**Background**
Fitting out a tunnel means drilling thousands of anchor holes for cable brackets overhead, in dust and noise. Our customer, a tunnel fit-out contractor, wants a battery-powered tracked drilling robot with an arm, steered by one person from a radio remote. A small machine builder will make 40 a year. It has ordinary sheet-metal, welding, turning and milling machines, but no large boring mill.

**Goals**
- Drill 12 mm holes up to 110 mm deep in concrete, pushing with 200 N.
- Reach holes from 1.5 m to 4.6 m above the floor. At 4.6 m, cover a strip 1.8 m wide without moving the carrier.
- Find reinforcement before drilling, and catch the dust at the hole.
- Carry 8 kg beyond the drilling tool while positioning.
- Travel at 1.5 km/h, climb 15 % ramps and turn on the spot.
- Work 5 hours on a charge, with hammer and dust extraction running half the time. Recharge overnight from a 230 V, 16 A socket.

**Constraints**
- Carrier without the arm: at most 1.7 m long and 1.45 m wide; 2.4 m high when travelling.
- Mass: at most 1,300 kg.
- Floor: unfinished, wet, with loose stone; 60 mm ground clearance.
- It stands free while drilling, without outriggers.
- Air up to 30 °C, dripping water and concrete dust.
- Emergency stops within reach on both sides and on the remote. Motion ends under control, then power is cut; nothing may sink or roll without power.
- Tool interface to ISO 9409-1-50-4-M6. The hammer unit has a 43 mm neck and takes SDS-plus bits.
- The battery, the dust bin and the greasing points can be reached without dismantling the body.

The designer's answer:

**Getting a bit to 4.6 m**

I start at the hole. With the bit 110 mm deep at 4.6 m, its tip is at 4.71 m. Tool and last joint put the tip 640 mm above the wrist's centre, so the wrist must reach 4.07 m, and 0.9 m to either side.

One long arm on the deck would need about 3.1 m of reach. A push square to that arm would load its shoulder with 200 × 3.1 = 620 N m, before any weight. With a lifting column, an arm with links of 610 and 570 mm is enough, and the push costs 200 × 1.31 = 262 N m.

A column with one moving stage adds up to 0.84 m of foot, guides and buffers, 1.17 m of travel and 0.42 m of head and hose: 2.43 m, just over the travel limit. Two moving stages of 800 mm each lower to 2.16 m over the hose eye and carry the shoulder from 1,865 to 3,465 mm. At full lift the wrist is 605 mm above the shoulder, which leaves √(1,180² − 605²) = 1,013 mm sideways.

**A carrier for loose stone**

At the 1,300 kg limit, two tracks 230 mm wide with 965 mm on the ground press with 29 kPa. Four small solid tyres with 100 cm² each would press with over 300 kPa, which is why tracks suit this floor.

Turning on the spot sizes the drives. At 1,110 kg and a friction of 0.7, the scrubbing moment is 0.7 × 10.9 kN × 0.965 m / 4 = 1.84 kN m. Over 1.01 m between tracks and a 159 mm driving radius that is 290 N m a side, and rolling resistance adds about 87. Each wheel drive gives 390 continuously.

A stone caught in the belt must not break anything. The idler's fork therefore pushes on a die spring preloaded to 458 N/mm × 17 mm = 7.8 kN, which yields 20 mm to a stop at 17 kN. The spring stands on a 20 mm S355 bulkhead.

The hull is S355 plate, 12 mm inside the tracks and 8 mm outside, welded to box cross members. Over it sits an eight-sided shell of 2 mm sheet. At 40 a year, laser or plasma cutting, bending and sawn tube need no tooling, so hull, deck and shell are made that way.

**The column**

The stages are steel tubes of 200 × 200, 160 × 120 and 80 × 100 mm with 6 mm walls. Each moving stage runs on two profile rails and four blocks. Welding pulls the tubes out of true, so the rail seats are milled afterwards. Each block hangs on a carrier that goes in from outside through a window, its pad ground to the gauged depth.

A 32 × 10 ball screw lifts the middle stage. Two leaf chains over its sheaves lift the inner stage twice as far. With 107 kg on the inner stage, 42 kg in the middle and the drill's push, the screw carries 2 × (107 × 9.81 + 200) + 42 × 9.81 = 2.9 kN; the drive is rated at 9 kN. Each chain ends in a load cell, and the lift stops when one goes slack.

**Six joints, three sizes**

Each joint is a hollow module with a strain wave gear, frameless motor, brake and encoder. Stretched level and drilling upward, I estimate 551 N m at base and shoulder and 253 at the elbow. The large motor gives 6.8 × 121 × 0.7 = 576 N m, and I rate the joint at 570. The elbow's gear allows 281. The first wrist joint needs at worst about 200 × 0.13 + 8 × 9.81 × 0.32 = 51 N m while drilling, plus about 1 for the outer wrist's own weight, and has 55.

Housings and elbow are sand-cast A356: seven castings a robot, 280 a year, which pays for patterns but not for dies. Flanges, shields and caps are turned aluminium. Spigots with radial screws join the modules.

The three large servo boards sit in aluminium cups that lead their heat to the caps. At rated torque, 30 °C air plus 38 K in the joint plus 13 W × 1.6 K/W gives 89 °C. The board cuts its current back at 95.

**Blows, dust and steel**

The hammer slides on two 16 mm rods against springs, so that its blows do not go straight into the wrist gears. A force sensor behind it measures the push. A pleated shroud surrounds the bit; its lip stands 4 mm ahead of the tip, so it meets the wall first. At 125 mm depth it still has 72 mm, and it folds into 60. A class M extractor draws through it. The rebar detector looks sideways, so the wrist turns it to the wall and sweeps before drilling.

**Power, hoses and stopping**

Hammer and extractor take 2 kW. Half the time, through a 90 % inverter, that averages 1.1 kW; I allow 1 kW for everything else. Five hours need 10.5 kWh. The pack holds 51.2 V × 280 Ah = 14.3 kWh, and a 50 A charger fills it in about 6 hours.

The column cable runs off a spring reel; 1,600 mm of lift is 2.2 turns. The suction hose is a stretch hose between deck and head. Along the arm, hose and cables are gripped by clips, with free loops across the joints. The joints' own power and bus leads run inside, through the hollow shafts.

Two stop buttons a side and the radio's stop act on a safety relay. The drives ramp down, and 0.5 s later two contactors drop and every brake closes. The base and shoulder brakes hold 6 × 121 = 726 N m.

**Building and reaching it**

Hull and tracks come first. The column is built on the bench from the inner stage outward and craned in. Then follow the battery and electrics, shell, roof, head, arm and drill head. The battery lifts out through a roof lid, the dust bin pulls out through the left door, and a corner hatch faces two hand holes to the screw's grease nipple and the chain ends.

**Check against the brief**

- Hole: 12 mm, 125 mm deep at 200 N; drilling itself to be tested.
- Reach: met, 1.0 m to either side at 4.6 m; 1.5 m is only 365 mm below the lowered shoulder.
- Reinforcement and dust: fitted, to be tested.
- Extra 8 kg: met by calculation, if its centre lies no farther out than the drill head's. Holding 16 kg in all takes about 392 N m at the shoulder with the bit upright, about 420 with it pointing outward, and 16 × 9.81 × 0.32 = 50 of 55 at the first wrist joint, plus about 1 for the outer wrist's own weight. With so little in hand, it is to be tested.
- Travel: 1.7 km/h, met. A 15 % ramp needs 1.6 kN plus 1.1 rolling; the tracks give 4.9. Turning has only 3 % in hand on paper, to be tested on rough concrete.
- Battery: met on the estimate, to be tested. Overnight charge met.
- Size: about 1,540 × 1,300 mm, 2,160 high; met. Mass: 1,110 kg estimated, met.
- Clearance: 70 mm under the hull plates, met.
- Standing free: sideways, push and arm make at most 1.5 kN m against 1,110 × 9.81 × 0.505 = 5.5; met. Forward, over the front rollers, which lie 65 mm behind the column's axis, to be tested once the centre of mass is worked out.
- Heat: 89 °C against 95, to be tested. Water and dust: gaskets, seals and a bellows, to be tested.
- Stops and holding without power: provided for; stopping to be tested. The track and lift brakes have no torque stated yet: they must be ordered to hold 1.6 kN × 159 mm / 2 = 127 N m a side on the ramp, and 2.9 kN at the screw.
- Interfaces (four M6 on a 50 mm circle, 43 mm neck clamp, SDS-plus chuck), access and 40 a year: met, apart from the boring below.

These weak spots remain, and the first three stay open:

- Base and shoulder have 3 % in hand in the worst pose, on an estimate, and their brakes hold less than the 802 N m peak. Before release the arm must be weighed and the sum redone; above 570 N m it needs a lighter arm or larger joints.
- The seats for the screw's nut and thrust housing must be bored square after welding. That needs a horizontal borer or an angle head, so this work has to go out; the builder has yet to be asked.
- If the lift stalls at its rated 9 kN, each sheave bearing sees 4.3 kN, above its static rating of about 2.4. The drive's force limit must be set below 5 kN; the model still has 9 rated and 12 at peak.
- The cut edges of plates and panels are brushed by hand.

design.py (build123d, millimetres) builds the pieces and their assembly, and ends with product, the parts list, where each made piece names the folder of its shop programs. Its other words: bodies: what moves as one, the first standing still; joins: how the copies of a body hold; joints: a tree, each at 0 in the pose drawn; stops: copies that meet at the end of a range; couples: gears, screws, belts and cables; rolls: how it runs on the floor; springs: their two ends; cables: drawn only; order: each copy with the way it comes from, and how far; show: about six seconds of the product at work; along: threaded on before the wire is fixed; slings: cloth or cord fast to two bodies; yearly: how many are made in a year; spec: the ratings, loads, sizes and flows of such a product; drives: what moves each axis; tools: tool points with their payload. Part 1 of 6:

FILE: design.py
"""Tracked tunnel drilling robot: crawler, telescopic column, six-axis arm and hammer head."""

import math
from types import SimpleNamespace as Sizes

from build123d import *


# ---------------------------------------------------------------- sizes
SLIP, SEAT = 0.05, 0.01  # off a spigot; a bearing seat's interference (k5, M7)
PRESS, TIGHT = 0.03, 0.06  # on a bush (s7); on a shaft that drives its hub (u7)

# Tracks
TRACK_Y, TRACK_W = 505, 230
CARCASS, TREAD, CORD, GUIDE = 18, 14, 9, 18  # belt: body, lugs, depth of the cords, guide horns
BELT = CARCASS + TREAD
LINKS, TEETH, SPROCKET_T = 60, 19, 12  # 52.5 pitch
SPROCKET_R, IDLER_R, ROLLER_R = 150, 110, 65
SPROCKET_X, SPROCKET_Z = -550, SPROCKET_R + BELT
IDLER_X, IDLER_Z = 580, 222
TAKE_UP, LET_OFF, GIVE = 15, 55, 20  # the idler goes forward to tension the belt, back to free it, and gives way to a stone
ROLLER_XS, ROLLER_Z = range(-305, 416, 180), ROLLER_R + BELT
ROLLER = Sizes(width=124, bore=20, outside=47, bearing=14, spacer=25)  # 6204
IDLER = Sizes(width=80, bore=30, outside=62, bearing=16, spacer=35)  # 6206
STAY, GUARD_IN = (145, 160), 24  # the belt's horns pass over the guard's edge
HUB_PILOT, HUB_PCD, DRIVE_PILOT, DRIVE_BOLTS, HATCH, HATCH_PCD = 70, 96, 125, 112, 130, 156

# Hull
HULL_Y, HULL_T, GUARD_Y, GUARD_T = 370, 12, 590, 8  # inner faces and thicknesses of the plates
SPAN = GUARD_Y - HULL_Y - HULL_T
NOSE_X, TAIL_X, CHIN_Z, KEEL_Z, BELLY_Z, COVER_T = 700, -690, 150, 70, 110, 3
CROSS_XS, CROSS_W, CROSS_H, CROSS_WALL, CROSS_Z = (-330, 110), 80, 100, 5, 240
LIP_W, END_PLAY, AXLE_SHIM, AXLE_BORE = 7, 0.3, 2, 13  # on the wheels' axles; the shims are picked to suit the welded frame
FORK_T, FORK_W, FORK_R, FORK_DEPTH, FORK_TIP, FORK_PLAY = 15, 80, 30, 135, 28, 1
RUNNER_D, RUNNER_L, JACK_L, JACK_NUT = 25, 14, 150, 8
BULKHEAD_X, BULKHEAD_T, BULKHEAD_H = 186, 20, 120
# The track's spring is 152 long when free and gives 458 N/mm: 7.8 kN as fitted, above the belt's pull at rated torque, and 17 kN at its stop
TRACK_SPRING, TIE_X, TIE_D, PUSH_T = Sizes(outside=63, bore=38, fitted=135), 46, 18, 15
GUIDE_D, GUIDE_PILOT, GUIDE_BORE = 35, 28, 20
COVER_ZS, EYE_Y, EYE_Z, BED_T, TOW_H = (190, 370), 330, 370, 20, 60

# Deck, fenders and body
DECK_Z, DECK_T, RIM, TUBE_T = 410, 6, 30, 3
DECK_TOP = DECK_Z + DECK_T
HALF_L, HALF_W, CORNER = 730, 580, 170
SILL, EAVE, ROOF_Z, SLOPE_IN = DECK_TOP + RIM, 980, 1075, 60
SKIN, SILL_W, SILL_SCREW, LEDGE, LEDGE_SCREW, PANEL_SCREWS, ROOF_SCREWS = 2, 32, 20, 32, 19, 520, 270
MITRE_ANGLE = 22.5
MITRE = math.tan(math.radians(MITRE_ANGLE))
SIDE_W, END_W, CORNER_W = 2 * (HALF_L - CORNER), 2 * (HALF_W - CORNER), CORNER * math.sqrt(2)
FENDER_T, FENDER_X, FENDER_Y, FENDER_W = 3, -15, 650, 265
FENDER_FLAT, FENDER_KNEE, FENDER_TIP = 570, 745, 765  # half lengths; the tread stays 13 clear with the idler fully forward
FENDER_KNEE_Z, FENDER_LOW, FENDER_BEVEL = 365, 240, 55
LOUVRES, LOUVRE_PITCH, LOUVRE_X, LOUVRE_Z = 18, 62, 35, 312
DOOR_W, DOOR_H, DOOR_Z, DOOR_LAP = 490, 455, 714, 17  # the left door is like the right one
DOOR_T, SEAL_GAP, GASKET_T = 3, 2, 3  # the foam of every gasket is squeezed by a third
HINGE_X, HINGE_L, HINGE_Z, HINGE_OUT, DOOR_OPENS = 167, 132, 945, 11, 110
HANDLE_X, HANDLE_L, HANDLE_Z, LOCK_Z, STOP_X = 168, 110, 575, 562, 330
TONGUE_W, TONGUE_L, TONGUE_T, RAMP_H, RAMP_ANGLE = 28, 86, 6, 2, 18
LAMP_Y, LAMP_Z, LAMP_W, LAMP_H, SOCKET_Z = 203, 865, 300, 105, 600
FAN_Y, FAN_Z, FAN, FAN_BOLTS, VENT, EXIT = 325, 830, 120, 105, (92, 8), 223
HATCH_W, HATCH_H, HATCH_Z, HATCH_LAP = 470, 440, 696, 20  # the inverter passes through it
ACCESS_W, ACCESS_H = 170, 400  # in the left front corner, facing the column's hand holes
ANTENNA_ATS, ANTENNA_H = [(527, -330), (-60, 410)], 45  # so that the column never shades both
LID_X, LID_L, LID_W, LID_LAP = -235, 650, 460, 22  # a hoist lifts the battery through the roof
POST, POST_XS, POST_Y, BOW_XS = 40, (-480, 250), 270, (-600, 205)
RIVET_NUT, RIVET_NUT_L = 9, 12  # M6, in the rim and the posts; the bulge behind the tube's wall is left out
STUD_L, STUD_FOOT, LUG_T = 12, 1, 2  # earth studs
BATTERY_X, BATTERY, TRAY_T = -120, (560, 440, 290), 4
PANEL_T, PANEL_LOW, PANEL_HIGH = 5, 450, 980
BOX_X, BOX_Y, BOX_Z, BOX_W, BOX_H, BOX_T, BOX_FOOT = 205, -50, ROOF_Z + SEAL_GAP, 170, 143, 1.5, 26
HOSE, HOSE_AT, CONDUIT, CONDUIT_AT, TOOL_CABLE, BUS_CABLE = 34, (252, -85), 22, (258, -25), 18, 9
REEL_R, REEL_W, REEL_Z, REEL_T = 115, 92, 760, 8  # to the cable's middle; the head's 1600 of travel are 2.2 turns

# Column. Heights are those of the lowered column; each stage stands RISE above the one round it.
COLUMN_X, BELLOWS, PLEAT, PLEATS, CLAMP_T = 480, 270, 22, 52, 4
STROKE, RISE, WALL, PLATE_T = 800, 325, 6, 12
FOOT, FOOT_T, FOOT_BOLTS = 400, 20, 340
FOOT_TOP = DECK_TOP + FOOT_T
RAIL_L, RAIL_PITCH, RAIL_W, RAIL_H, BLOCK_W, BLOCK_H, BLOCK_L, BLOCK_BOLTS = 1160, 60, 23, 18, 48, 33, 82.6, 35  # EGR25 rail and EGH25CA block
RAIL_ZS, RAIL_SPARE, BLOCK_PITCH = (500, 535), 14, 200  # lower ends on the middle and the inner stage, and what stays beyond the blocks at full stroke
RAIL_SEAT, SEAT_W, SEAT_R = 1, 26, 4  # milled in the straightened, welded stage, both to one reference edge
CARRIER = Sizes(w=80, h=76, t=6, pad=BLOCK_W, high=7, bolts=(64, 56), play=1)  # set from outside in a milled seat, it carries a block on its pad
TOP_STOP = Sizes(w=40, h=90, t=5, pad=30, high=36, bolts=(22, 64), play=0.1)  # its nose bears on the upper edge of its window
PAD_R, SPOT_FACE = 5, 1  # of pads and their windows; the depth of the seats that are milled after welding
TOP_BUFFER_AT, TOP_BUFFER_D, TOP_BUFFER_H, LIFT_BUFFER_X = (-64, -77), 25, 10, 70
HAND_W, HAND_H, HAND_R, HAND_ZS = 160, 100, 30, (560, 770)  # the ways to the ball nut's grease nipple and to both ends of the chains
PEEP_W, PEEP_X, PEEP_Z = 44, 44, 650  # 120 up, the middle stage's windows and the chains' moving ends stand behind the upper hand hole
INNER = Sizes(w=80, h=100, low=530, high=1728)
MIDDLE = Sizes(w=160, h=120, low=488, high=1722, block=RAIL_ZS[1] + STROKE + RAIL_SPARE + BLOCK_L / 2)
OUTER = Sizes(w=200, h=200, low=FOOT_TOP, high=1625, block=RAIL_ZS[0] + STROKE + RAIL_SPARE + BLOCK_L / 2)
LEAD, NUT_D, NUT_FLANGE, NUT_PCD, GEAR_PCD = 10, 50, 80, 65, 68
THRUST_D, THRUST_PCD, THRUST_PILOT, THRUST_H, THRUST_TOP = 120, 100, 80, 70, 9
THRUST_COVER_PCD, THRUST_COVER_T, THRUST_NIP = 66, 6, 0.3  # the cover's spigot bears on the outer rings before its flange seats
CHAIN_X, SHEAVE_R, SHEAVE_Z, STUD_PCD = 64, 40, 1675, 32
STUD_NECK, SLOT_LEAD = 16, 2  # each sheave's stud drops into a slot in the middle stage's rim
ANCHOR_L, ANCHOR_H, ANCHOR_HOLE, ADJUSTER_L, ADJUSTER_UP = 30, 26, 8.4, 70, 19  # chains of 192 pitches; each is taken up or let out by 10
CELL_D, CELL_H = 24, 10  # each adjuster's nut pulls on a ring load cell
SWITCH_X, SWITCH_ZS, SWITCH_D, SWITCH_L, SWITCH_T = 60, (490, 1274), 18, 22, 4
HEAD_Z, HEAD_H, HEAD_T, ARM_PLATE_T, HEAD_BOLTS, HOOD_T = INNER.high + PLATE_T + 2 * RISE, 260, 15, 20, 150, 1.5
GUSSET_T, GUSSET_Y, GUSSET_TIP = 12, 105, 44
HOOD_GAP, SEAL_LIP, SEAL_LEG, SEAL_SQUEEZE = 5, 2, 8, 1.2  # the hood's edge seal: its bulb as fitted, its clip, and what the bulb gives
HOSE_CLAMP = Sizes(bore=33.7, w=30, l=71, half=29, bolts=52, off=30)  # DIN 3015-1, group 5, on spacers
ARM_Z = 2515


class Module(Sizes):
    """One size of arm joint. Its frame: z along the axis from the output face into the housing, x along the stub."""

    def __init__(self, **sizes):
        super().__init__(**sizes)
        self.race_z = self.neck + self.spline
        self.shield_z = self.race_z + self.race + self.hat
        self.seat_z = self.shield_z + 7
        self.floor_z = self.shield_z + 24 + self.stack
        self.brake_z = self.floor_z + 10
        self.coder_z = self.brake_z + self.brake
        self.board_z = self.coder_z + CODER_H + SPACER_H
        self.heavy = self.pack is HEAVY_PACK
        self.can, self.rear = self.stator + 6, 2 * self.r - 7


# Arm
CODER_H, SPACER_H, BOARD_T, PLUG_H = 14, 7, 1.6, 17.5  # a mated Micro-Fit plug fits under the board, and on it with its leads' bend
LIGHT_PACK = Sizes(d=68, pcd=60, disc=48, board=72)  # brake, encoder and board of the wrists
HEAVY_PACK = Sizes(d=90, pcd=80, disc=64, board=120)  # of base, shoulder and elbow
DISC_BORE, DISC_FLAT, HUB_DOWN, HUB_FLATS = 24, 11.05, 7, 29  # the brake's hexagon hub, and its depth in the brake
MOTOR_WAY, BRAKE_WAY, TUBE_WAY, CODER_WAY, PLUG_R, SOCKET_R, PLUG_PITCH = 210, 150, 90, 30, 22, 28, 3  # where the leads lie
POLE_ATS, PHASE_ATS, TERMINAL_H = [(44, -9), (44, 9)], [(-6, -16 - 13.5 * k) for k in range(3)], 9  # the power board's screw terminals
FUSE_AT = 0, 35  # the wrists' blade fuse on the power board
GEAR_SCREWS, ROTOR_SHIM, WAVE_BORE = 12, 0.5, 24  # on each side of a gear; picked to leave the rotor 0.02 to 0.05 of end float
FRONT, CAP_SPIGOT, WIRE_TUBE, CAST_WALL, CORE_R, RATIO = 5, 12, 15, 5.5, 2.5, 121
TUBE_SEAT, TUBE_SEAL, TUBE_BEARING = 21, 3, 4  # the wire tube's lip seal at the gear, and its 6702 in the encoder
TUBE_OVER, TUBE_LEAD, TUBE_BUSH_H = 2, 0.5, 3  # the tube's end stands beyond that bearing; its lead-ins rise 1 in 3
RELIEF_BORE, RELIEF_NECK, RELIEF_H = 9.6, 12.6, 8  # the grommet in each board, to which the leads are tied
BRIDGE_D, BRIDGE_WALL, BRIDGE_FLOOR, BRIDGE_BORE, SOCKET_WINDOW = 134, 5, 3, 24, 18
BRIDGE_WAYS = [(0, 57, 30), (MOTOR_WAY, 45, 16)]  # for the stub's leads and the motor's: angle, inner radius, width
CAP_T, HEAT_PAD_T, HEAT_PAD_SET = 3, 2, 1.5  # the pad in the cap, free and squeezed
COLLAR_L = Sizes(bore=140, outside=154, depth=18, screw=6, count=12)
COLLAR_M = Sizes(bore=126, outside=140, depth=18, screw=6, count=8)
COLLAR_S = Sizes(bore=80, outside=90, depth=14, screw=4, count=6)
COLLAR_UPPER = Sizes(bore=110, outside=124, depth=18, screw=6, count=12)
COLLAR_FORE = Sizes(bore=80, outside=92, depth=16, screw=5, count=12)
# collar: what the output flange goes into; port: the housing's stub
LARGE = Module(size=40, r=91, length=186, top=200, axis=96, stub=112, collar=COLLAR_L, port=COLLAR_L, bag=100, edge=26,
               gear=170, pcd=158, bolt=6, ring=132, cup=100, out_pcd=114, out_bolt=6, pack=HEAVY_PACK,
               neck=14, spline=20, race=24, hat=4, stator=135, rotor=88, stack=26, brake=24)  # inside
MEDIUM = Module(size=32, r=77, length=176, top=188, axis=94, stub=98, collar=COLLAR_M, port=COLLAR_UPPER, bag=86, edge=26,
                gear=142, pcd=132, bolt=5, ring=112, cup=80, out_pcd=98, out_bolt=6, pack=HEAVY_PACK,
                neck=14, spline=17, race=20, hat=4, stator=115, rotor=74, stack=25, brake=20)  # inside
SMALL = Module(size=20, r=50, length=140, top=160, axis=62, stub=68, collar=COLLAR_S, port=COLLAR_S, bag=67, edge=30,
               gear=90, pcd=84, bolt=3, ring=70, cup=50, out_pcd=60, out_bolt=4, pack=LIGHT_PACK,
               neck=12, spline=12, race=14, hat=3, stator=70, rotor=42, stack=18, brake=13)  # inside
ELBOW = Sizes(r=70, top=126, axis=68, stub=90, port=COLLAR_FORE, bag=77, edge=62)
BASE_H, BASE_D, BASE_T, BASE_PCD, BASE_PILOT = 46, 212, 14, 188, 100
UPPER_ARM, FOREARM, ADAPTER_H, TUBE_WALL = 610, 570, 46, 5
UPPER_TUBE = UPPER_ARM - LARGE.stub - MEDIUM.stub - ADAPTER_H  # between the collars
FORE_TUBE = FOREARM - ELBOW.stub - SMALL.stub
POSE = (7, -32, 125, -11, -4, 0)  # from the stretched-out arm, degrees
CLOTH, CUFF, EASE, UPPER_SLEEVE, FORE_SLEEVE = 1.5, 3, 0.2, 64, 54
UPPER_CLIPS, FORE_CLIP, CLIP_W = (100, 285), 335, 22

# Drill head, along the bit from the last joint's output face
FLANGE_H, SENSOR_H, SENSOR_PCD, TOOL_T, ROD_D, ROD_X, ROD_L = 26, 28, 70, 12, 16, 58, 250
PLATE_Z = FLANGE_H + SENSOR_H
ROD_Z = PLATE_Z + TOOL_T
YOKE_Z = ROD_Z + ROD_L
SPRING_L, RECOIL, SLIDE_T, BUSH_D, NECK_D, CRADLE_BOLTS = 50, 20, 16, 22, 43, 46  # 43 mm drill neck
ROD_SEAT, WIPER_T, DOWEL_X, DOWEL_IN = 5, 3, 22, 6  # the rods stand in bored seats
DOWEL_D, DOWEL_L = 6.01, 14  # m6
DIAMOND = Sizes(d=5.99, land=1.8, angle=30, neck=5.4, undercut=0.6)  # the relieved pin's g6 head
SPRING_D, SPRING_WIRE, SPRING_FREE = 28, 2.5, 62
LUG, SLIT, YOKE_BORE = 36, 4, 48
HAMMER_Z = ROD_Z + SPRING_L + SLIDE_T
NOSE_Z, NOSE_D, NOSE_L, NOSE_BOLTS, NOSE_EAR, FELT_T = YOKE_Z + TOOL_T, 76, 44, 104, 5, 5
CHUCK_D, BIT_L, SHROUD_L = 40, 260, 210  # it drills 125 deep at 200 N, which leaves the shroud 72; folded flat it takes 60
SHROUD = Sizes(root=54, crest=86, pleats=10, wall=2.4, wire=1.6, cuff=12, lip=20)  # inside; the wall is 1.2 square to the pleats' flanks
PORT_D, PORT_GRIP, CUFF_WALL, BAND_W, BAND_T = 30, 24, 2.5, 9, 0.7  # the hose's cuff and the band clamps
PORT_Z, PORT_BORE, PORT_ROOF = 20, 24, 2  # the bore is flat on top, which leaves a roof under the shroud's shoulder
CAMERA_AT, LASER_AT, DETECTOR_AT = (72, 80), (0, 60), (-62, 44)

# ---------------------------------------------------------------- features
UP, DOWN = (Align.CENTER, Align.CENTER, Align.MIN), (Align.CENTER, Align.CENTER, Align.MAX)
FLIP = Rot(180, 0, 0)
PITCH = {3: 0.5, 4: 0.7, 5: 0.8, 6: 1, 8: 1.25, 10: 1.5, 12: 1.75, 16: 2}
CLEAR = {3: 3.4, 4: 4.5, 5: 5.5, 6: 6.6, 8: 9, 10: 11, 12: 13.5, 16: 17.5}
CORE = {3: 2.5, 4: 3.3, 5: 4.2, 6: 5, 8: 6.8, 10: 8.5, 12: 10.2, 16: 14}


def facing(x, y, z, way):
    """A place whose z points along way, one of "+x", "-x", "+y", "-y", "+z", "-z"."""
    return Pos(x, y, z) * {"+x": Rot(0, 90, 0), "-x": Rot(0, -90, 0), "+y": Rot(-90, 0, 0), "-y": Rot(90, 0, 0), "+z": Rot(0, 0, 0), "-z": FLIP}[way]


def polar(r, angle):
    return r * math.cos(math.radians(angle)), r * math.sin(math.radians(angle))


def ring_of(d, count, z=0, start=None):
    """Places on a bolt circle, half a step off the x axis unless start is given."""
    start = 180 / count if start is None else start
    return [Pos(*polar(d / 2, start + 360 * k / count), z) for k in range(count)]


def around(d, count, z):
    """Places that look outward from a cylinder."""
    return [Rot(0, 0, 360 * (k + 0.5) / count) * facing(d / 2, 0, z, "+x") for k in range(count)]


def corners(dx, dy, z=0):
    return [Pos(sx * dx / 2, sy * dy / 2, z) for sx in (-1, 1) for sy in (-1, 1)]


def lifted(places, by):
    return [at * Pos(0, 0, by) for at in places]


def within(frames, places):
    return [frame * at for frame in frames for at in places]


def drill(places, d, depth):
    """Holes that go in against each place's z."""
    with Locations(*places):
        Cylinder(d / 2, depth, align=DOWN, mode=Mode.SUBTRACT)


def tap_blind(places, d, depth):
    drill(places, d, depth)
    drill(places, CORE[d], depth + 3 * PITCH[d])


def window(places, w, h, r, depth):
    """Rounded openings that go in against each place's z."""
    with BuildSketch(*map(Plane, places)) as openings:
        RectangleRounded(w, h, r)
    extrude(openings.sketch, amount=-depth, mode=Mode.SUBTRACT)


def countersink(places, d, depth):
    """For ISO 10642 screws."""
    head = 2.24 * d
    sink = Solid.revolve(section((0, 1), (head + 2, 1), (CLEAR[d], (CLEAR[d] - head) / 2), (CLEAR[d], -depth), (0, -depth), edge=0), 360, Axis.Z)
    with Locations(*places):
        add(sink, mode=Mode.SUBTRACT)


def section(*points, edge=0.5):
    """Half the section of a round piece from (diameter, z), with its square outside corners broken."""
    flat = [Vector(d / 2, z) for d, z in points]
    sense = sum(a.cross(b).Z for a, b in zip(flat, flat[1:] + flat[:1]))
    outline = []
    for before, here, after in zip(flat[-1:] + flat, flat, flat[1:] + flat[:1]):
        u, v = here - before, after - here
        if edge and here.X and u.cross(v).Z * sense > 0 and abs(u.dot(v)) < 1e-6:
            size = min(edge, 0.5 * u.length, 0.5 * v.length)
            outline += [here - u.normalized() * size, here + v.normalized() * size]
        else:
            outline.append(here)
    outline = [p for p, q in zip(outline, outline[1:] + outline[:1]) if (p - q).length > 1e-6]
    return Face(Wire.make_polygon([(p.X, 0, p.Y) for p in outline]))


def tube(outer, bore, z0, z1, edge=0):
    return section((bore, z0), (outer, z0), (outer, z1), (bore, z1), edge=edge)


def box_section(w, h, wall):
    with BuildSketch() as hollow:
        RectangleRounded(w, h, 2 * wall)
        RectangleRounded(w - 2 * wall, h - 2 * wall, wall, mode=Mode.SUBTRACT)
    return hollow.sketch


def tangents(wheels):
    """For wheels (x, y, r), counter-clockwise: the angle at which a belt leaves each."""
    return [math.degrees(math.atan2(y1 - y0, x1 - x0) - math.acos((r0 - r1) / math.hypot(x1 - x0, y1 - y0))) for (x0, y0, r0), (x1, y1, r1) in zip(wheels, wheels[1:] + wheels[:1])]


def wrap(wheels, grow=0):
    """The arcs and straights of a belt round wheels."""
    leave, edges = tangents(wheels), []
    on = lambda k, angle: Vector(*wheels[k][:2]) + Vector(*polar(wheels[k][2] + grow, angle))
    for k, end in enumerate(leave):
        start = end - (end - leave[k - 1]) % 360
        edges += [Edge.make_three_point_arc(on(k, start), on(k, (start + end) / 2), on(k, end)), Edge.make_line(on(k, end), on((k + 1) % len(wheels), end))]
    return edges


def octagon(inset=0):
    l, w, c = HALF_L - inset, HALF_W - inset, CORNER - inset * (1 - MITRE)
    return [(l, w - c), (l - c, w), (c - l, w), (-l, w - c), (-l, c - w), (c - l, -w), (l - c, -w), (l, c - w)]


def folded(t, r, *flanges, gap=0.3):
    """Bent sheet from the corners of its inside faces, counter-clockwise from outside. Each flange
    is bent off the first earlier one that it shares an edge with; other shared edges keep a gap."""
    loops = [[Vector(p) for p in flange] for flange in flanges]
    normals = [(p[1] - p[0]).cross(p[2] - p[1]).normalized() for p in loops]
    sides = [list(zip(p, p[1:] + p[:1])) for p in loops]
    insets, bends = [[0] * len(p) for p in loops], []
    for child in range(1, len(loops)):
        shared = [(k, m, n) for k in range(child) for m, (a, b) in enumerate(sides[k]) for n, (c, d) in enumerate(sides[child]) if (a - d).length + (b - c).length < 1e-3]
        for rank, (k, m, n) in enumerate(shared):
            angle, (a, b) = normals[k].get_angle(normals[child]), sides[k][m]
            reach = r if normals[k].cross(normals[child]).dot(b - a) > 0 else -r - t  # from the inside face to the bend's axis
            insets[k][m] = insets[child][n] = gap if rank else abs(reach) * math.tan(math.radians(angle / 2))
            bends += [] if rank else [(k, m, child, n, angle, reach)]
    for k, normal in enumerate(normals):
        lines = [(a + normal.cross(b - a).normalized() * inset, (b - a).normalized()) for (a, b), inset in zip(sides[k], insets[k])]
        loops[k] = [p + u * ((q - p).cross(v).dot(normal) / u.cross(v).dot(normal)) for (p, u), (q, v) in zip(lines[-1:] + lines, lines)]
    solids = [Solid.extrude(Face(Wire.make_polygon(p)), normal * t) for p, normal in zip(loops, normals)]
    for k, m, child, n, angle, reach in bends:
        a, b, c, d = loops[k][m], loops[k][(m + 1) % len(loops[k])], loops[child][(n + 1) % len(loops[child])], loops[child][n]
        way, out = (b - a).normalized(), normals[k] * t
        a, b = a + way * max((c - a).dot(way), 0), b + way * min((d - b).dot(way), 0)
        solids.append(Solid.revolve(Face(Wire.make_polygon([a, b, b + out, a + out])), angle, Axis(a - normals[k] * reach, normals[k].cross(normals[child]))))
    return solids[0].fuse(*solids[1:]).clean()


# ---------------------------------------------------------------- standard parts
def hex_socket(d, top, depth):
    with BuildSketch(Plane.XY.offset(top)) as key:
        RegularPolygon(d / 2, 6, major_radius=False)
    return extrude(key.sketch, amount=-depth, mode=Mode.SUBTRACT)


def make_cap_screw(d, length):
    head, key = {3: (5.5, 2.5), 4: (7, 3), 5: (8.5, 4), 6: (10, 5), 8: (13, 6), 10: (16, 8)}[d]
    with BuildPart() as screw:
        revolve(section((0, -length), (d, -length), (d, 0), (head, 0), (head, d), (0, d), edge=0))
        hex_socket(key, d, 0.55 * d)
    return screw.part


def make_button_screw(d, length):
    head, key = {4: (7.6, 2.5), 5: (9.5, 3), 6: (10.5, 4)}[d]
    with BuildPart() as screw:
        revolve(section((0, -length), (d, -length), (d, 0), (head, 0), (0.9 * head, 0.22 * d), (1.25 * key, 0.55 * d), (0, 0.55 * d), edge=0))
        hex_socket(key, 0.55 * d, 0.35 * d)
    return screw.part


def make_sunk_screw(d, length):
    with BuildPart() as screw:
        revolve(section((0, -length), (d, -length), (d, -0.62 * d), (2.24 * d, 0), (0, 0), edge=0))
        hex_socket({3: 2, 4: 2.5, 5: 3, 6: 4}[d], 0, 0.4 * d)
    return screw.part


def make_bolt(d, length):
    flats, head = {8: (13, 5.3), 10: (16, 6.4), 12: (18, 7.5), 16: (24, 10)}[d]
    with BuildPart() as bolt:
        with BuildSketch():
            RegularPolygon(flats / 2, 6, major_radius=False)
        extrude(amount=head)
        Cylinder(d / 2, length, align=DOWN)
    return bolt.part


def make_nut(d, flats, height):
    with BuildPart() as nut:
        with BuildSketch():
            RegularPolygon(flats / 2, 6, major_radius=False)
            Circle(d / 2, mode=Mode.SUBTRACT)
        extrude(amount=height)
    return nut.part


def make_ring(outer, bore, width, edge=0):
    """A washer, spacer, bush or seal, or one ring of a bearing."""
    with BuildPart() as ring:
        revolve(tube(outer, bore, 0, width, edge))
    return ring.part


def make_clinch_nut(d):
    shank, body, height = {4: (5.4, 7.9, 2), 5: (6.4, 8.7, 2), 6: (8.7, 11, 4)}[d]
    with BuildPart() as nut:
        revolve(section((d, -0.9), (shank, -0.9), (shank, 0), (body, 0), (body, height), (d, height), edge=0))
    return nut.part


def make_weld_stud():
    with BuildPart() as pin:
        revolve(section((0, 0), (14, 0), (14, STUD_FOOT), (6, STUD_FOOT), (6, STUD_L), (0, STUD_L), edge=0))
    return pin.part


def make_clinch_stud():
    with BuildPart() as pin:
        Cylinder(3, STUD_L, align=UP)
    return pin.part


def make_buffer(d, height, stud):
    with BuildPart() as buffer:
        revolve(section((0, -1.5 * stud), (stud, -1.5 * stud), (stud, 0), (d, 0), (d, height - 3), (d - 6, height), (0, height), edge=0))
    return buffer.part


# ---------------------------------------------------------------- tracks and hull
WHEELS = [(SPROCKET_X, SPROCKET_Z, SPROCKET_R), (ROLLER_XS[-1], ROLLER_Z, ROLLER_R), (IDLER_X, IDLER_Z, IDLER_R)]
AXLE_HOLES = [*((x, ROLLER_Z) for x in ROLLER_XS), STAY]
SPROCKET_AT = Pos(SPROCKET_X, SPROCKET_Z)
HATCH_SCREWS = ring_of(HATCH_PCD, 3, start=90)
FOOT_HOLES = [Rot(0, 0, a) * Pos(FOOT_BOLTS / 2, FOOT_BOLTS * (k / 3 - 0.5)) for a in range(0, 360, 90) for k in range(3)]
AXLE_ENDS = HULL_Y + HULL_T - TRACK_Y, GUARD_Y - TRACK_Y  # from the belt's middle
COVER_HOLES = [facing(x, z, HULL_T / 2, way) for x, way in ((NOSE_X, "+x"), (TAIL_X, "-x")) for z in COVER_ZS]
ROLLER.ends = AXLE_ENDS[0], AXLE_ENDS[1] - AXLE_SHIM
IDLER.ends = AXLE_ENDS[0] + FORK_PLAY + FORK_T, AXLE_ENDS[1] - FORK_PLAY - FORK_T
SPRING_SEAT = Pos(0, -sum(AXLE_ENDS) / 2, BULKHEAD_T)
TIES = [Pos(x, 0) for x in (-TIE_X, TIE_X)]
JACK_HOLE = facing(-FORK_DEPTH, 0, 0, "-x")
TRAY_Z = CROSS_Z + CROSS_H / 2 + TRAY_T
BATTERY_FEET = corners(BATTERY[0] + 44, BATTERY[1] - 100)
FENDER_SCREWS = [Pos(x, y) for x in (-420, 400) for y in (-520, -440, 440, 520)]
# Units that stand on the deck: middle, and length, width, height
DECK_UNITS = {"Inverter": ((-625, 0), (140, 400, 420)), "Charger": ((450, -330), (220, 130, 150)), "Vacuum": ((0, 395), (290, 250, 470))}
MOTOR_CABLE_HOLE, LIFT_CABLE_HOLE, CABLE_HOLE = (-405, -325), (242, -335), 56


def feet(size):
    """Screw places of a unit that stands on the deck."""
    length, width, _ = size
    return corners(length - 40, width + 28) if width > length else corners(length + 28, width - 70)


UNIT_FEET = [Pos(*at) * foot for at, size in DECK_UNITS.values() for foot in feet(size)]


def make_track_belt():
    cords = wrap(WHEELS, CORD)
    pitch, links = sum(e.length for e in cords) / LINKS, []
    for k in range(2 * LINKS):
        run, n = k * pitch / 2, 0
        while run > cords[n].length:
            run, n = run - cords[n].length, n + 1
        way = cords[n].tangent_at(run / cords[n].length)
        links.append(Pos(cords[n].position_at(run / cords[n].length)) * Rot(0, 0, math.degrees(math.atan2(way.Y, way.X))))
    with BuildPart() as belt:
        with BuildSketch():
            add(Face(Wire(wrap(WHEELS, CARCASS)), [Wire(wrap(WHEELS))]))
        extrude(amount=TRACK_W / 2, both=True)
        for side in (-1, 1):
            with BuildSketch(Plane.XY.offset(side * 16)):  # tread lugs, staggered left and right
                with Locations(*links[side > 0::2]):
                    Polygon((-15, -6), (-9, CORD - BELT), (9, CORD - BELT), (15, -6), align=None)
            extrude(amount=side * (TRACK_W / 2 - 16))
            with BuildSketch(Plane.XY.offset(side * 18)):  # guide horns on the steel cores
                with Locations(*links[1::2]):
                    Polygon((-12, 4), (12, 4), (6, CORD + GUIDE), (-6, CORD + GUIDE), align=None)
            extrude(amount=side * 16)
        with BuildSketch():  # windows for the sprocket
            with Locations(*links[::2]):
                Rectangle(32, 26)
        extrude(amount=10, both=True, mode=Mode.SUBTRACT)
        split(bisect_by=Plane.XZ, keep=Keep.BOTTOM)  # lugs lie flat on the floor
    return belt.part


def make_sprocket():
    with BuildPart() as sprocket:
        with BuildSketch():
            Circle(SPROCKET_R)
            with PolarLocations(SPROCKET_R, TEETH, tangents(WHEELS)[-1]):
                Polygon((-4, -13), (16, -6), (16, 6), (-4, 13), align=None)
            Circle(HUB_PILOT / 2, mode=Mode.SUBTRACT)
            with PolarLocations(100, 6):
                Circle(22, mode=Mode.SUBTRACT)
        extrude(amount=SPROCKET_T)
        drill(ring_of(HUB_PCD, 6, SPROCKET_T), CLEAR[10], SPROCKET_T)
    return sprocket.part


def wheel_bore(w):
    """Two seats (M7), each for a bearing and the lip seal outside it, from the far end to the near one."""
    h, seat, floor = w.width / 2, w.outside - SEAT, w.width / 2 - LIP_W - w.bearing
    return (seat, h), (seat, floor), (w.outside - 6, floor), (w.outside - 6, -floor), (seat, -floor), (seat, -h)


def make_roller():
    h, d, waist, tread = ROLLER.width / 2, 2 * ROLLER_R, 88, 38
    with BuildPart() as roller:
        revolve(section((d, -h), (d, -tread), (waist, -tread), (waist, tread), (d, tread), (d, h), *wheel_bore(ROLLER), edge=1))
    return roller.part


def make_idler():
    h, d, hub, rim = IDLER.width / 2, 2 * IDLER_R, 88, 15
    with BuildPart() as idler:
        revolve(section((hub, -h), (hub, -rim), (d, -rim), (d, rim), (hub, rim), (hub, h), *wheel_bore(IDLER), edge=1))
    return idler.part


def axle(w):
    (low, high), h, seat, end = w.ends, w.width / 2 - LIP_W, w.bore + SEAT, w.bore - 0.1
    floor = h - w.bearing
    with BuildPart() as sleeve:
        revolve(section((AXLE_BORE, low), (end, low), (end, -h), (seat, 1 - h), (seat, -floor), (w.spacer, -floor), (w.spacer, floor), (seat, floor), (seat, h - 1), (end, h), (end, high), (AXLE_BORE, high)))
    return sleeve.part


def make_roller_axle():
    return axle(ROLLER)


def make_idler_axle():
    return axle(IDLER)


# From each bearing's inner ring to the axle's end, with play. The lip seals run on them.
SPACERS = {f"{kind} {end} spacer": (w, abs(reach) - END_PLAY - w.width / 2 + LIP_W) for kind, w in (("Roller", ROLLER), ("Idler", IDLER)) for end, reach in zip(("inner", "outer"), w.ends)}


def make_axle_spacer(name):
    w, length = SPACERS[name]
    return make_ring(w.spacer, w.bore, length)


def make_idler_fork():
    """About the idler's axis, z across the track. At the spring's stop its web bears 260 MPa."""
    (low, high), back, tip, h = IDLER.ends, FORK_T - FORK_DEPTH, FORK_TIP, FORK_W / 2
    with BuildPart() as fork:
        add(folded(FORK_T, FORK_R, [(back, -h, low), (back, -h, high), (back, h, high), (back, h, low)], [(back, -h, high), (tip, -h, high), (tip, h, high), (back, h, high)], [(back, h, low), (tip, h, low), (tip, -h, low), (back, -h, low)]))
        drill([Pos(0, 0, AXLE_ENDS[1])], CLEAR[12], SPAN)
        drill([JACK_HOLE], CLEAR[16], FORK_T)
    return fork.part


def make_idler_runner():
    """Clamped on each leg of the fork, it slides in the slot of the plate beside it."""
    return make_ring(RUNNER_D, AXLE_BORE, RUNNER_L)


def make_spring_plate():
    """Slides on the two tie sleeves, and carries the jack screw."""
    with BuildPart() as plate:
        with BuildSketch():
            RectangleRounded(2 * TIE_X + 36, 70, 10)
        extrude(amount=PUSH_T)
        drill(lifted(TIES, PUSH_T), TIE_D + 1, PUSH_T)
        drill([Pos(0, 0, PUSH_T)], 16, PUSH_T)
    return plate.part


def make_tie_sleeve():
    """Its length sets the spring's preload."""
    return make_ring(TIE_D, AXLE_BORE, TRACK_SPRING.fitted + PUSH_T)


def make_spring_guide():
    """Stands on its shoulder in the bulkhead and is welded from behind; its end stops the spring plate."""
    end = BULKHEAD_T + TRACK_SPRING.fitted - GIVE
    with BuildPart() as guide:
        revolve(section((GUIDE_BORE, 0), (GUIDE_PILOT, 0), (GUIDE_PILOT, BULKHEAD_T), (GUIDE_D, BULKHEAD_T), (GUIDE_D, end), (GUIDE_BORE, end)))
    return guide.part


def make_jack_screw():
    with BuildPart() as rod:
        Cylinder(8, JACK_L, align=DOWN)
    return rod.part


def idler_slot():
    with Locations((IDLER_X + (TAKE_UP - LET_OFF) / 2, IDLER_Z)):
        SlotCenterToCenter(TAKE_UP + LET_OFF, RUNNER_D + 0.8, mode=Mode.SUBTRACT)


def make_wheel_drive():
    """Motor, brake, encoder and planetary gear, from the hull's inner face."""
    with BuildPart() as case:
        revolve(section((0, -240), (96, -240), (96, -205), (120, -205), (120, -16), (DRIVE_PILOT - 0.4, -16), (DRIVE_PILOT - 0.4, 100), (60, 100), (60, 60), (0, 60), edge=2))
        with BuildSketch():
            RectangleRounded(140, 140, 12)
        extrude(amount=-16)
        drill(corners(DRIVE_BOLTS, DRIVE_BOLTS), CLEAR[10], 16)
    return case.part


def make_wheel_drive_hub():
    face = TRACK_Y - HULL_Y - SPROCKET_T / 2
    with BuildPart() as hub:
        revolve(section((0, 60.5), (60 - SLIP, 60.5), (60 - SLIP, 101), (120, 101), (120, face), (HUB_PILOT - 0.2, face), (HUB_PILOT - 0.2, face + 10), (0, face + 10)))
        drill(ring_of(HUB_PCD, 6, face), 10, 22)
    return hub.part


def make_hull_side():
    with BuildPart() as side:
        with BuildSketch():
            Polygon((NOSE_X, DECK_Z), (TAIL_X, DECK_Z), (TAIL_X, BELLY_Z - 15), (ROLLER_XS[0] - 110, KEEL_Z), (ROLLER_XS[-1] + 55, KEEL_Z), (NOSE_X, CHIN_Z), align=None)
            with Locations(*((x, CROSS_Z + 0.3) for x in CROSS_XS)):
                RectangleRounded(CROSS_W + 0.6, CROSS_H + 0.6, 10, mode=Mode.SUBTRACT)
            with Locations(SPROCKET_AT):
                Circle(DRIVE_PILOT / 2, mode=Mode.SUBTRACT)
            idler_slot()
        extrude(amount=HULL_T)
        drill([Pos(x, z, HULL_T) for x, z in AXLE_HOLES], 12, HULL_T)
        drill(within([SPROCKET_AT], corners(DRIVE_BOLTS, DRIVE_BOLTS, HULL_T)), 10, HULL_T)
        tap_blind(COVER_HOLES, 5, 15)
    return side.part


def make_track_guard():
    with BuildPart() as guard:
        with BuildSketch():
            add(Face(Wire(wrap(WHEELS, -GUARD_IN))))
            with Locations(SPROCKET_AT):
                Circle(HATCH / 2, mode=Mode.SUBTRACT)
            idler_slot()
            with Locations(*((x + ROLLER_XS.step / 2, ROLLER_Z) for x in ROLLER_XS[1:3])):  # mud slots
                SlotOverall(56, 30, rotation=90, mode=Mode.SUBTRACT)
            with Locations((IDLER_X - FORK_DEPTH - 44, IDLER_Z)):  # a spanner reaches the jack screw's nuts
                RectangleRounded(100, 76, 12, mode=Mode.SUBTRACT)
        extrude(amount=GUARD_T)
        drill([Pos(x, z, GUARD_T) for x, z in AXLE_HOLES], CLEAR[12], GUARD_T)
        drill(within([SPROCKET_AT], lifted(HATCH_SCREWS, GUARD_T)), 6, GUARD_T)
    return guard.part


def make_hub_cover():
    with BuildPart() as cover:
        Cylinder(HATCH_PCD / 2 + 12, COVER_T, align=UP)
        drill(lifted(HATCH_SCREWS, COVER_T), CLEAR[6], COVER_T)
    return cover.part


def make_bulkhead():
    with BuildPart() as bulkhead:
        Box(BULKHEAD_H, SPAN, BULKHEAD_T, align=UP)
        drill([SPRING_SEAT], GUIDE_PILOT + 1, BULKHEAD_T)
        drill(within([SPRING_SEAT], TIES), 12, BULKHEAD_T)
    return bulkhead.part


def make_cross_member():
    with BuildPart() as member:
        extrude(box_section(CROSS_W, CROSS_H, CROSS_WALL), amount=GUARD_Y, both=True)
    return member.part


def make_belly():
    y, knee = HULL_Y, NOSE_X - 140
    with BuildPart() as belly:
        add(folded(COVER_T, 3, [(TAIL_X, y, BELLY_Z), (knee, y, BELLY_Z), (knee, -y, BELLY_Z), (TAIL_X, -y, BELLY_Z)], [(knee, y, BELLY_Z), (NOSE_X - 2, y, CHIN_Z + 10), (NOSE_X - 2, -y, CHIN_Z + 10), (knee, -y, BELLY_Z)]))
        drill([Pos(-COLUMN_X, 0, BELLY_Z), *within([Pos(COLUMN_X, 0)], ring_of(GEAR_PCD, 4, BELLY_Z))], 14, COVER_T)  # drains, and the way to the lift motor's screws
    return belly.part


def make_column_bed():
    with BuildPart() as bed:
        with BuildSketch():
            Rectangle(FOOT, 2 * HULL_Y)
            Circle(110, mode=Mode.SUBTRACT)
        extrude(amount=BED_T)
        drill(lifted(FOOT_HOLES, BED_T), 16, BED_T)
    return bed.part


def make_tow_bar():
    with BuildPart() as bar:
        Box(TOW_H, 2 * HULL_Y, BED_T, align=DOWN)
        drill([Pos(0, y) for y in (-EYE_Y, EYE_Y)], 12, BED_T)
    return bar.part


def end_cover(low, eyes):
    """x across the hull, y up."""
    with BuildPart() as cover:
        with BuildSketch():
            with Locations((0, (low + DECK_Z - 1) / 2)):
                RectangleRounded(2 * (HULL_Y + HULL_T) + 6, DECK_Z - 1 - low, 6)
        extrude(amount=COVER_T)
        drill([Pos(s * (HULL_Y + HULL_T / 2), z, COVER_T) for s in (-1, 1) for z in COVER_ZS], CLEAR[5], COVER_T)
        if eyes:
            drill([Pos(y, EYE_Z, COVER_T) for y in (-EYE_Y, EYE_Y)], CLEAR[12], COVER_T)
    return cover.part


def make_front_cover():
    return end_cover(CHIN_Z, True)


def make_rear_cover():
    return end_cover(BELLY_Z - 10, False)


def make_tow_eye():
    with BuildPart() as eye:
        revolve(section((0, -20), (12, -20), (12, 0), (30, 0), (30, 5), (20, 11), (0, 11), edge=0))
        with Locations(Pos(0, 0, 28) * Rot(90, 0, 0)):
            Torus(21, 6)
    return eye.part


def make_battery_tray():
    x, y, h = BATTERY[0] / 2 + 42, BATTERY[1] / 2 + 8, 50
    with BuildPart() as tray:
        add(folded(TRAY_T, 5, [(-x, y, 0), (x, y, 0), (x, -y, 0), (-x, -y, 0)], [(-x, y, h), (x, y, h), (x, y, 0), (-x, y, 0)], [(-x, -y, 0), (x, -y, 0), (x, -y, h), (-x, -y, h)]))
        drill(BATTERY_FEET, CLEAR[8], TRAY_T)
    return tray.part


def make_deck():
    with BuildPart() as deck:
        with BuildSketch():
            Polygon(*octagon(SKIN), align=None)
            with Locations((BATTERY_X, 0)):
                RectangleRounded(BATTERY[0] + 110, BATTERY[1] + 34, 20, mode=Mode.SUBTRACT)
            with Locations((COLUMN_X, 0)):
                Circle(110, mode=Mode.SUBTRACT)
            with Locations(MOTOR_CABLE_HOLE, LIFT_CABLE_HOLE):
                Circle(CABLE_HOLE / 2, mode=Mode.SUBTRACT)
        extrude(amount=DECK_T)
        drill(within([Pos(COLUMN_X, 0, DECK_T)], FOOT_HOLES), CLEAR[16], DECK_T)
        drill(lifted(FENDER_SCREWS, DECK_T), CLEAR[6], DECK_T)
        drill(lifted(UNIT_FEET, DECK_T), 6, DECK_T)
    return deck.part


def rim_tube(width, screws):
    """Along x under a wall of that width, mitred for the eight-sided deck."""
    half = lambda inset: width / 2 - inset * MITRE
    with BuildPart() as rim:
        with BuildSketch(Plane.YZ):
            with Locations((SKIN + RIM / 2, RIM / 2)):
                add(box_section(RIM, RIM, TUBE_T))
        extrude(amount=width / 2, both=True)
        with BuildSketch():
            Polygon((-half(0), 0), (half(0), 0), (half(2 * RIM), 2 * RIM), (-half(2 * RIM), 2 * RIM), align=None)
        extrude(amount=RIM, mode=Mode.INTERSECT)
        if screws:
            drill([Pos(s * PANEL_SCREWS / 2, SILL_SCREW, RIM) for s in (-1, 1)], RIVET_NUT, TUBE_T + 1)
    return rim.part


def make_side_rim():
    return rim_tube(SIDE_W, True)


def make_end_rim():
    return rim_tube(END_W, True)


def make_corner_rim():
    return rim_tube(CORNER_W, False)


POST_H = ROOF_Z - SKIN - POST - DECK_TOP
PANEL_ZS = PANEL_LOW + 40, PANEL_HIGH - 40
POST_HOLES = [facing(0, -POST / 2, z - DECK_TOP, "-y") for z in PANEL_ZS]
RAIL_ENDS = BOW_XS[0] - POST / 2, POST_XS[1] + POST / 2 + 10
ROOF_RAIL = RAIL_ENDS[1] - RAIL_ENDS[0]


def make_post():
    with BuildPart() as post:
        extrude(box_section(POST, POST, TUBE_T), amount=POST_H)
        drill(POST_HOLES, RIVET_NUT, TUBE_T)
    return post.part


def make_roof_rail():
    with BuildPart() as rail:
        extrude(box_section(POST, POST, TUBE_T), amount=ROOF_RAIL / 2, both=True)
    return rail.part


def make_roof_bow():
    with BuildPart() as bow:
        extrude(box_section(POST, POST, TUBE_T), amount=POST_Y - POST / 2, both=True)
    return bow.part


def fender(side):
    """The fender on that side of y, about its own middle in x."""
    top, knee, flat, slope, tip = DECK_Z - FENDER_T, FENDER_KNEE_Z, FENDER_FLAT, FENDER_KNEE, FENDER_TIP
    out, edge, inner = FENDER_T - FENDER_Y, FENDER_BEVEL - FENDER_Y, FENDER_W - FENDER_Y
    faces = [[(-flat, edge, top), (flat, edge, top), (flat, inner, top), (-flat, inner, top)],
             [(-slope, out, knee), (slope, out, knee), (flat, edge, top), (-flat, edge, top)],
             [(-tip, out, FENDER_LOW), (tip, out, FENDER_LOW), (slope, out, knee), (-slope, out, knee)]]
    for s in (1, -1):
        faces += [[(s * flat, edge, top), (s * slope, out, knee), (s * slope, inner, knee), (s * flat, inner, top)][::s],
                  [(s * slope, out, knee), (s * tip, out, FENDER_LOW), (s * tip, inner, FENDER_LOW), (s * slope, inner, knee)][::s]]
    with BuildPart() as guard:
        add(folded(FENDER_T, 3, *faces))
        with BuildSketch(Plane.XZ.offset(FENDER_Y)):
            with Locations((LOUVRE_X, LOUVRE_Z)):
                with GridLocations(LOUVRE_PITCH, 0, LOUVRES, 1):
                    SlotOverall(92, 14, rotation=-50)
        extrude(amount=-FENDER_T, mode=Mode.SUBTRACT)
        drill([Pos(-FENDER_X, 0, DECK_Z) * at for at in FENDER_SCREWS if at.position.Y < 0], 8.7, FENDER_T)
        if side > 0:
            mirror(about=Plane.XZ, mode=Mode.REPLACE)
    return guard.part


def make_right_fender():
    return fender(-1)


def make_left_fender():
    return fender(1)


# ---------------------------------------------------------------- body
# A wall's frame: x along it, y inward from its outer face, z from the floor.
LEDGE_Z = ROOF_Z - 2 * SKIN - SEAL_GAP
SLOPE = Pos(0, (SKIN + SLOPE_IN) / 2, (EAVE + LEDGE_Z) / 2) * Rot(math.degrees(math.atan2(LEDGE_Z - EAVE, SLOPE_IN - SKIN)), 0, 0) * Pos(0, 0, SKIN)
SILL_HOLES = [Pos(s * PANEL_SCREWS / 2, SILL_SCREW, SILL + SKIN) for s in (-1, 1)]
STOPS = [Pos(x, 0, 0) * SLOPE for x in (-STOP_X, STOP_X)]
SIDES = [Rot(0, 0, a) * Pos(0, -HALF_W) for a in (0, 180)]
ENDS = [Rot(0, 0, a) * Pos(0, -HALF_L) for a in (90, 270)]
CORNERS = [Pos(sx * (HALF_L - CORNER / 2), sy * (HALF_W - CORNER / 2)) * Rot(0, 0, a) for sx, sy, a in ((1, -1, 45), (1, 1, 135), (-1, 1, 225), (-1, -1, 315))]
DOOR_OUT = SEAL_GAP + DOOR_T
HINGES = [facing(x, -HINGE_OUT, HINGE_Z, "-y") for x in (-HINGE_X, HINGE_X)]
FIXED_LEAF_HOLES = [facing(x, 15, -HINGE_OUT, "-z") for x in (-45, 45)]
DOOR_LEAF_HOLES = [facing(x, -30, DOOR_OUT - HINGE_OUT, "-z") for x in (-45, 45)]
HANDLES = [facing(x, -DOOR_OUT, HANDLE_Z, "-y") for x in (-HANDLE_X, HANDLE_X)]
HANDLE_HOLES = [facing(0, s * HANDLE_L / 2, 0, "-z") for s in (-1, 1)]
LOCK = facing(0, -DOOR_OUT, LOCK_Z, "-y")
LOCK_HOLES = [facing(x, 0, 0, "-z") for x in (-32, 32)]

DOOR_HOLES = lifted(within(HINGES, DOOR_LEAF_HOLES) + within(HANDLES, HANDLE_HOLES) + within([LOCK], LOCK_HOLES), DOOR_T)
HATCH_AT = facing(0, 0, HATCH_Z, "-y")
HATCH_HOLES, ACCESS_HOLES = ([Pos(x * (w + HATCH_LAP) / 2, y * (h + HATCH_LAP) / 2) for x in (-1, 0, 1) for y in (-1, 0, 1) if x or y] for w, h in ((HATCH_W, HATCH_H), (ACCESS_W, ACCESS_H)))
ANTENNAS = [Pos(*at) for at in ANTENNA_ATS]
LID = Pos(LID_X, 0, ROOF_Z)
LID_HOLES = [Pos(x * (LID_L + LID_LAP) / 6, y * (LID_W + LID_LAP) / 2) for x in (-3, -1, 1, 3) for y in (-1, 0, 1) if y or abs(x) == 3]
EXHAUST = facing(-FAN_Y, 0, SOCKET_Z, "-y")
LAMPS = [facing(x, 0, LAMP_Z, "-y") for x in (-LAMP_Y, LAMP_Y)]
LAMP_HOLES = corners(LAMP_W - 16, LAMP_H - 16)
FANS = [facing(x, 0, FAN_Z, "-y") for x in (-FAN_Y, FAN_Y)]
CLAMP_HOLES = corners(160, BELLOWS - 20)
BOX_HOLES = corners(BOX_W - 50, BOX_W + 34)


def ledge_holes(width):
    count = round(width / ROOF_SCREWS)
    return [Pos((k - (count - 1) / 2) * ROOF_SCREWS, SLOPE_IN + LEDGE_SCREW, LEDGE_Z + SKIN) for k in range(count)]


WALLS = [(frame, width) for frames, width in ((SIDES, SIDE_W), (ENDS, END_W), (CORNERS, CORNER_W)) for frame in frames]
ROOF_HOLES = [frame * hole for frame, width in WALLS for hole in lifted(ledge_holes(width), SEAL_GAP + SKIN)]


def wall(width):
    """Sill, wall, slope and ledge in one strip, mitred at both ends."""
    def edge(inset, z):
        half = width / 2 - inset * MITRE
        return (-half, inset, z), (half, inset, z)

    rows = [edge(SILL_W, SILL + SKIN), edge(SKIN, SILL + SKIN), edge(SKIN, EAVE), edge(SLOPE_IN, LEDGE_Z), edge(SLOPE_IN + LEDGE, LEDGE_Z)]
    return folded(SKIN, SKIN, *([a, b, d, c] for (a, b), (c, d) in zip(rows, rows[1:])))


def fixing_holes(width):
    if width != CORNER_W:
        drill(SILL_HOLES, CLEAR[6], SKIN)
    drill(ledge_holes(width), 6.4, SKIN)  # clinch nuts


def make_side_panel():
    with BuildPart() as panel:
        add(wall(SIDE_W))
        with BuildSketch(Plane.XZ):
            with Locations((0, DOOR_Z)):
                RectangleRounded(DOOR_W - 2 * DOOR_LAP, DOOR_H - 2 * DOOR_LAP, 6)
        extrude(amount=-SKIN, mode=Mode.SUBTRACT)
        drill(lifted(within(HINGES, FIXED_LEAF_HOLES), SKIN), CLEAR[5], SKIN)
        drill(STOPS, 22.5, SKIN)  # 22 mm pilot devices
        fixing_holes(SIDE_W)
    return panel.part


def make_front_panel():
    with BuildPart() as panel:
        add(wall(END_W))
        with BuildSketch(*map(Plane, LAMPS)):
            RectangleRounded(LAMP_W - 34, LAMP_H - 30, 4)
        extrude(amount=-SKIN, mode=Mode.SUBTRACT)
        drill(within(LAMPS, LAMP_HOLES), 5.4, SKIN)  # clinch nuts
        drill([facing(0, 0, SOCKET_Z, "-y")], 40.5, SKIN)
        fixing_holes(END_W)
    return panel.part


def make_rear_panel():
    with BuildPart() as panel:
        add(wall(END_W))
        with BuildSketch(*map(Plane, FANS)):
            with GridLocations(0, 15, 1, 6):
                SlotOverall(*VENT)
        extrude(amount=-SKIN, mode=Mode.SUBTRACT)
        with BuildSketch(Plane(HATCH_AT)):
            RectangleRounded(HATCH_W, HATCH_H, 10)
        extrude(amount=-SKIN, mode=Mode.SUBTRACT)
        drill(within(FANS, corners(FAN_BOLTS, FAN_BOLTS)), CLEAR[4], SKIN)
        drill(within([HATCH_AT], HATCH_HOLES), 6.4, SKIN)  # clinch nuts
        drill([EXHAUST], 40.5, SKIN)
        drill([SLOPE], 22.5, SKIN)  # the reset button
        fixing_holes(END_W)
    return panel.part


def make_rear_hatch():
    """The fans' air leaves through its exit filter."""
    with BuildPart() as hatch:
        with BuildSketch():
            RectangleRounded(HATCH_W + 2 * HATCH_LAP, HATCH_H + 2 * HATCH_LAP, 8)
            RectangleRounded(EXIT, EXIT, 2, mode=Mode.SUBTRACT)
        extrude(amount=SKIN)
        drill(lifted(HATCH_HOLES, SKIN), CLEAR[5], SKIN)
    return hatch.part


def make_service_hatch():
    with BuildPart() as hatch:
        with BuildSketch():
            RectangleRounded(ACCESS_W + 2 * HATCH_LAP, ACCESS_H + 2 * HATCH_LAP, 8)
        extrude(amount=SKIN)
        drill(lifted(ACCESS_HOLES, SKIN), CLEAR[5], SKIN)
    return hatch.part


def make_battery_lid():
    with BuildPart() as lid:
        with BuildSketch():
            RectangleRounded(LID_L + 2 * LID_LAP, LID_W + 2 * LID_LAP, 8)
        extrude(amount=SKIN)
        drill(lifted(LID_HOLES, SKIN), CLEAR[5], SKIN)
    return lid.part


def gasket(outside, opening, holes):
    with BuildPart() as foam:
        with BuildSketch():
            RectangleRounded(*outside, 8)
            RectangleRounded(*opening, 10, mode=Mode.SUBTRACT)
        extrude(amount=GASKET_T)
        drill(lifted(holes, GASKET_T), CLEAR[5], GASKET_T)
    return foam.part


def make_hatch_gasket():
    return gasket((HATCH_W + 2 * HATCH_LAP, HATCH_H + 2 * HATCH_LAP), (HATCH_W, HATCH_H), HATCH_HOLES)


def make_service_gasket():
    return gasket((ACCESS_W + 2 * HATCH_LAP, ACCESS_H + 2 * HATCH_LAP), (ACCESS_W, ACCESS_H), ACCESS_HOLES)


def make_lid_gasket():
    return gasket((LID_L + 2 * LID_LAP, LID_W + 2 * LID_LAP), (LID_L, LID_W), LID_HOLES)


def make_box_gasket():
    return gasket((BOX_W + 8, BOX_W + 2 * BOX_FOOT), (BOX_W - 10, BOX_W - 10), BOX_HOLES)


def make_roof_gasket():
    with BuildPart() as foam:
        with BuildSketch():
            Polygon(*octagon(SLOPE_IN + 2), align=None)
            Polygon(*octagon(SLOPE_IN + LEDGE), align=None, mode=Mode.SUBTRACT)
        extrude(amount=GASKET_T)
        drill(lifted(ROOF_HOLES, GASKET_T - ROOF_Z), CLEAR[5], GASKET_T)
    return foam.part


def louvre_blades(width, rows, pitch, z):
    """Slots in a plate whose face is at z, each under a blade that sheds water."""
    with Locations((0, 0, z)):
        with GridLocations(0, pitch, 1, rows):
            Box(width, pitch - 7, 30, align=DOWN, mode=Mode.SUBTRACT)
    with BuildSketch(Plane.YZ) as blades:
        with GridLocations(pitch, 0, rows, 1):
            Polygon((pitch / 2, z), (2 - pitch / 2, z + 10), (2 - pitch / 2, z + 8), (pitch / 2 - 3, z), align=None)
    extrude(blades.sketch, amount=width / 2, both=True)


def make_fan_louvre():
    with BuildPart() as louvre:
        with BuildSketch():
            RectangleRounded(FAN + 4, FAN + 4, 6)
        extrude(amount=SKIN)
        louvre_blades(VENT[0], 6, 15, SKIN)
        drill(corners(FAN_BOLTS, FAN_BOLTS, SKIN), CLEAR[4], SKIN)
    return louvre.part


def make_exit_filter():  # without its mat
    with BuildPart() as grille:
        with BuildSketch():
            RectangleRounded(EXIT + 28, EXIT + 28, 6)
        extrude(amount=4)
        with BuildSketch():
            RectangleRounded(EXIT - 0.4, EXIT - 0.4, 2)
        extrude(amount=-16)
        with Locations((0, 0, -SKIN)):  # its catches
            Box(EXIT + 1.2, 40, 3, align=DOWN)
        louvre_blades(EXIT - 20, 10, 20, 4)
    return grille.part


def make_exhaust_port():
    """The vacuum's filtered air leaves downward."""
    with BuildPart() as port:
        revolve(section((0, -40), (40, -40), (40, 0), (56, 0), (56, 36), (0, 36), edge=0))
        drill([Pos(0, 0, 32), facing(0, -28, 17, "-y")], 30, 28)
        drill([Pos(0, 0, 10)], 30, 50)
    return port.part


def make_front_corner():
    with BuildPart() as panel:
        add(wall(CORNER_W))
        fixing_holes(CORNER_W)
    return panel.part


def make_service_corner():
    with BuildPart() as panel:
        add(wall(CORNER_W))
        window([HATCH_AT], ACCESS_W, ACCESS_H, 10, SKIN)
        drill(within([HATCH_AT], ACCESS_HOLES), 6.4, SKIN)  # clinch nuts
        fixing_holes(CORNER_W)
    return panel.part


def make_rear_corner():
    with BuildPart() as panel:
        add(wall(CORNER_W))
        fixing_holes(CORNER_W)
        drill([SLOPE], 22.5, SKIN)
    return panel.part
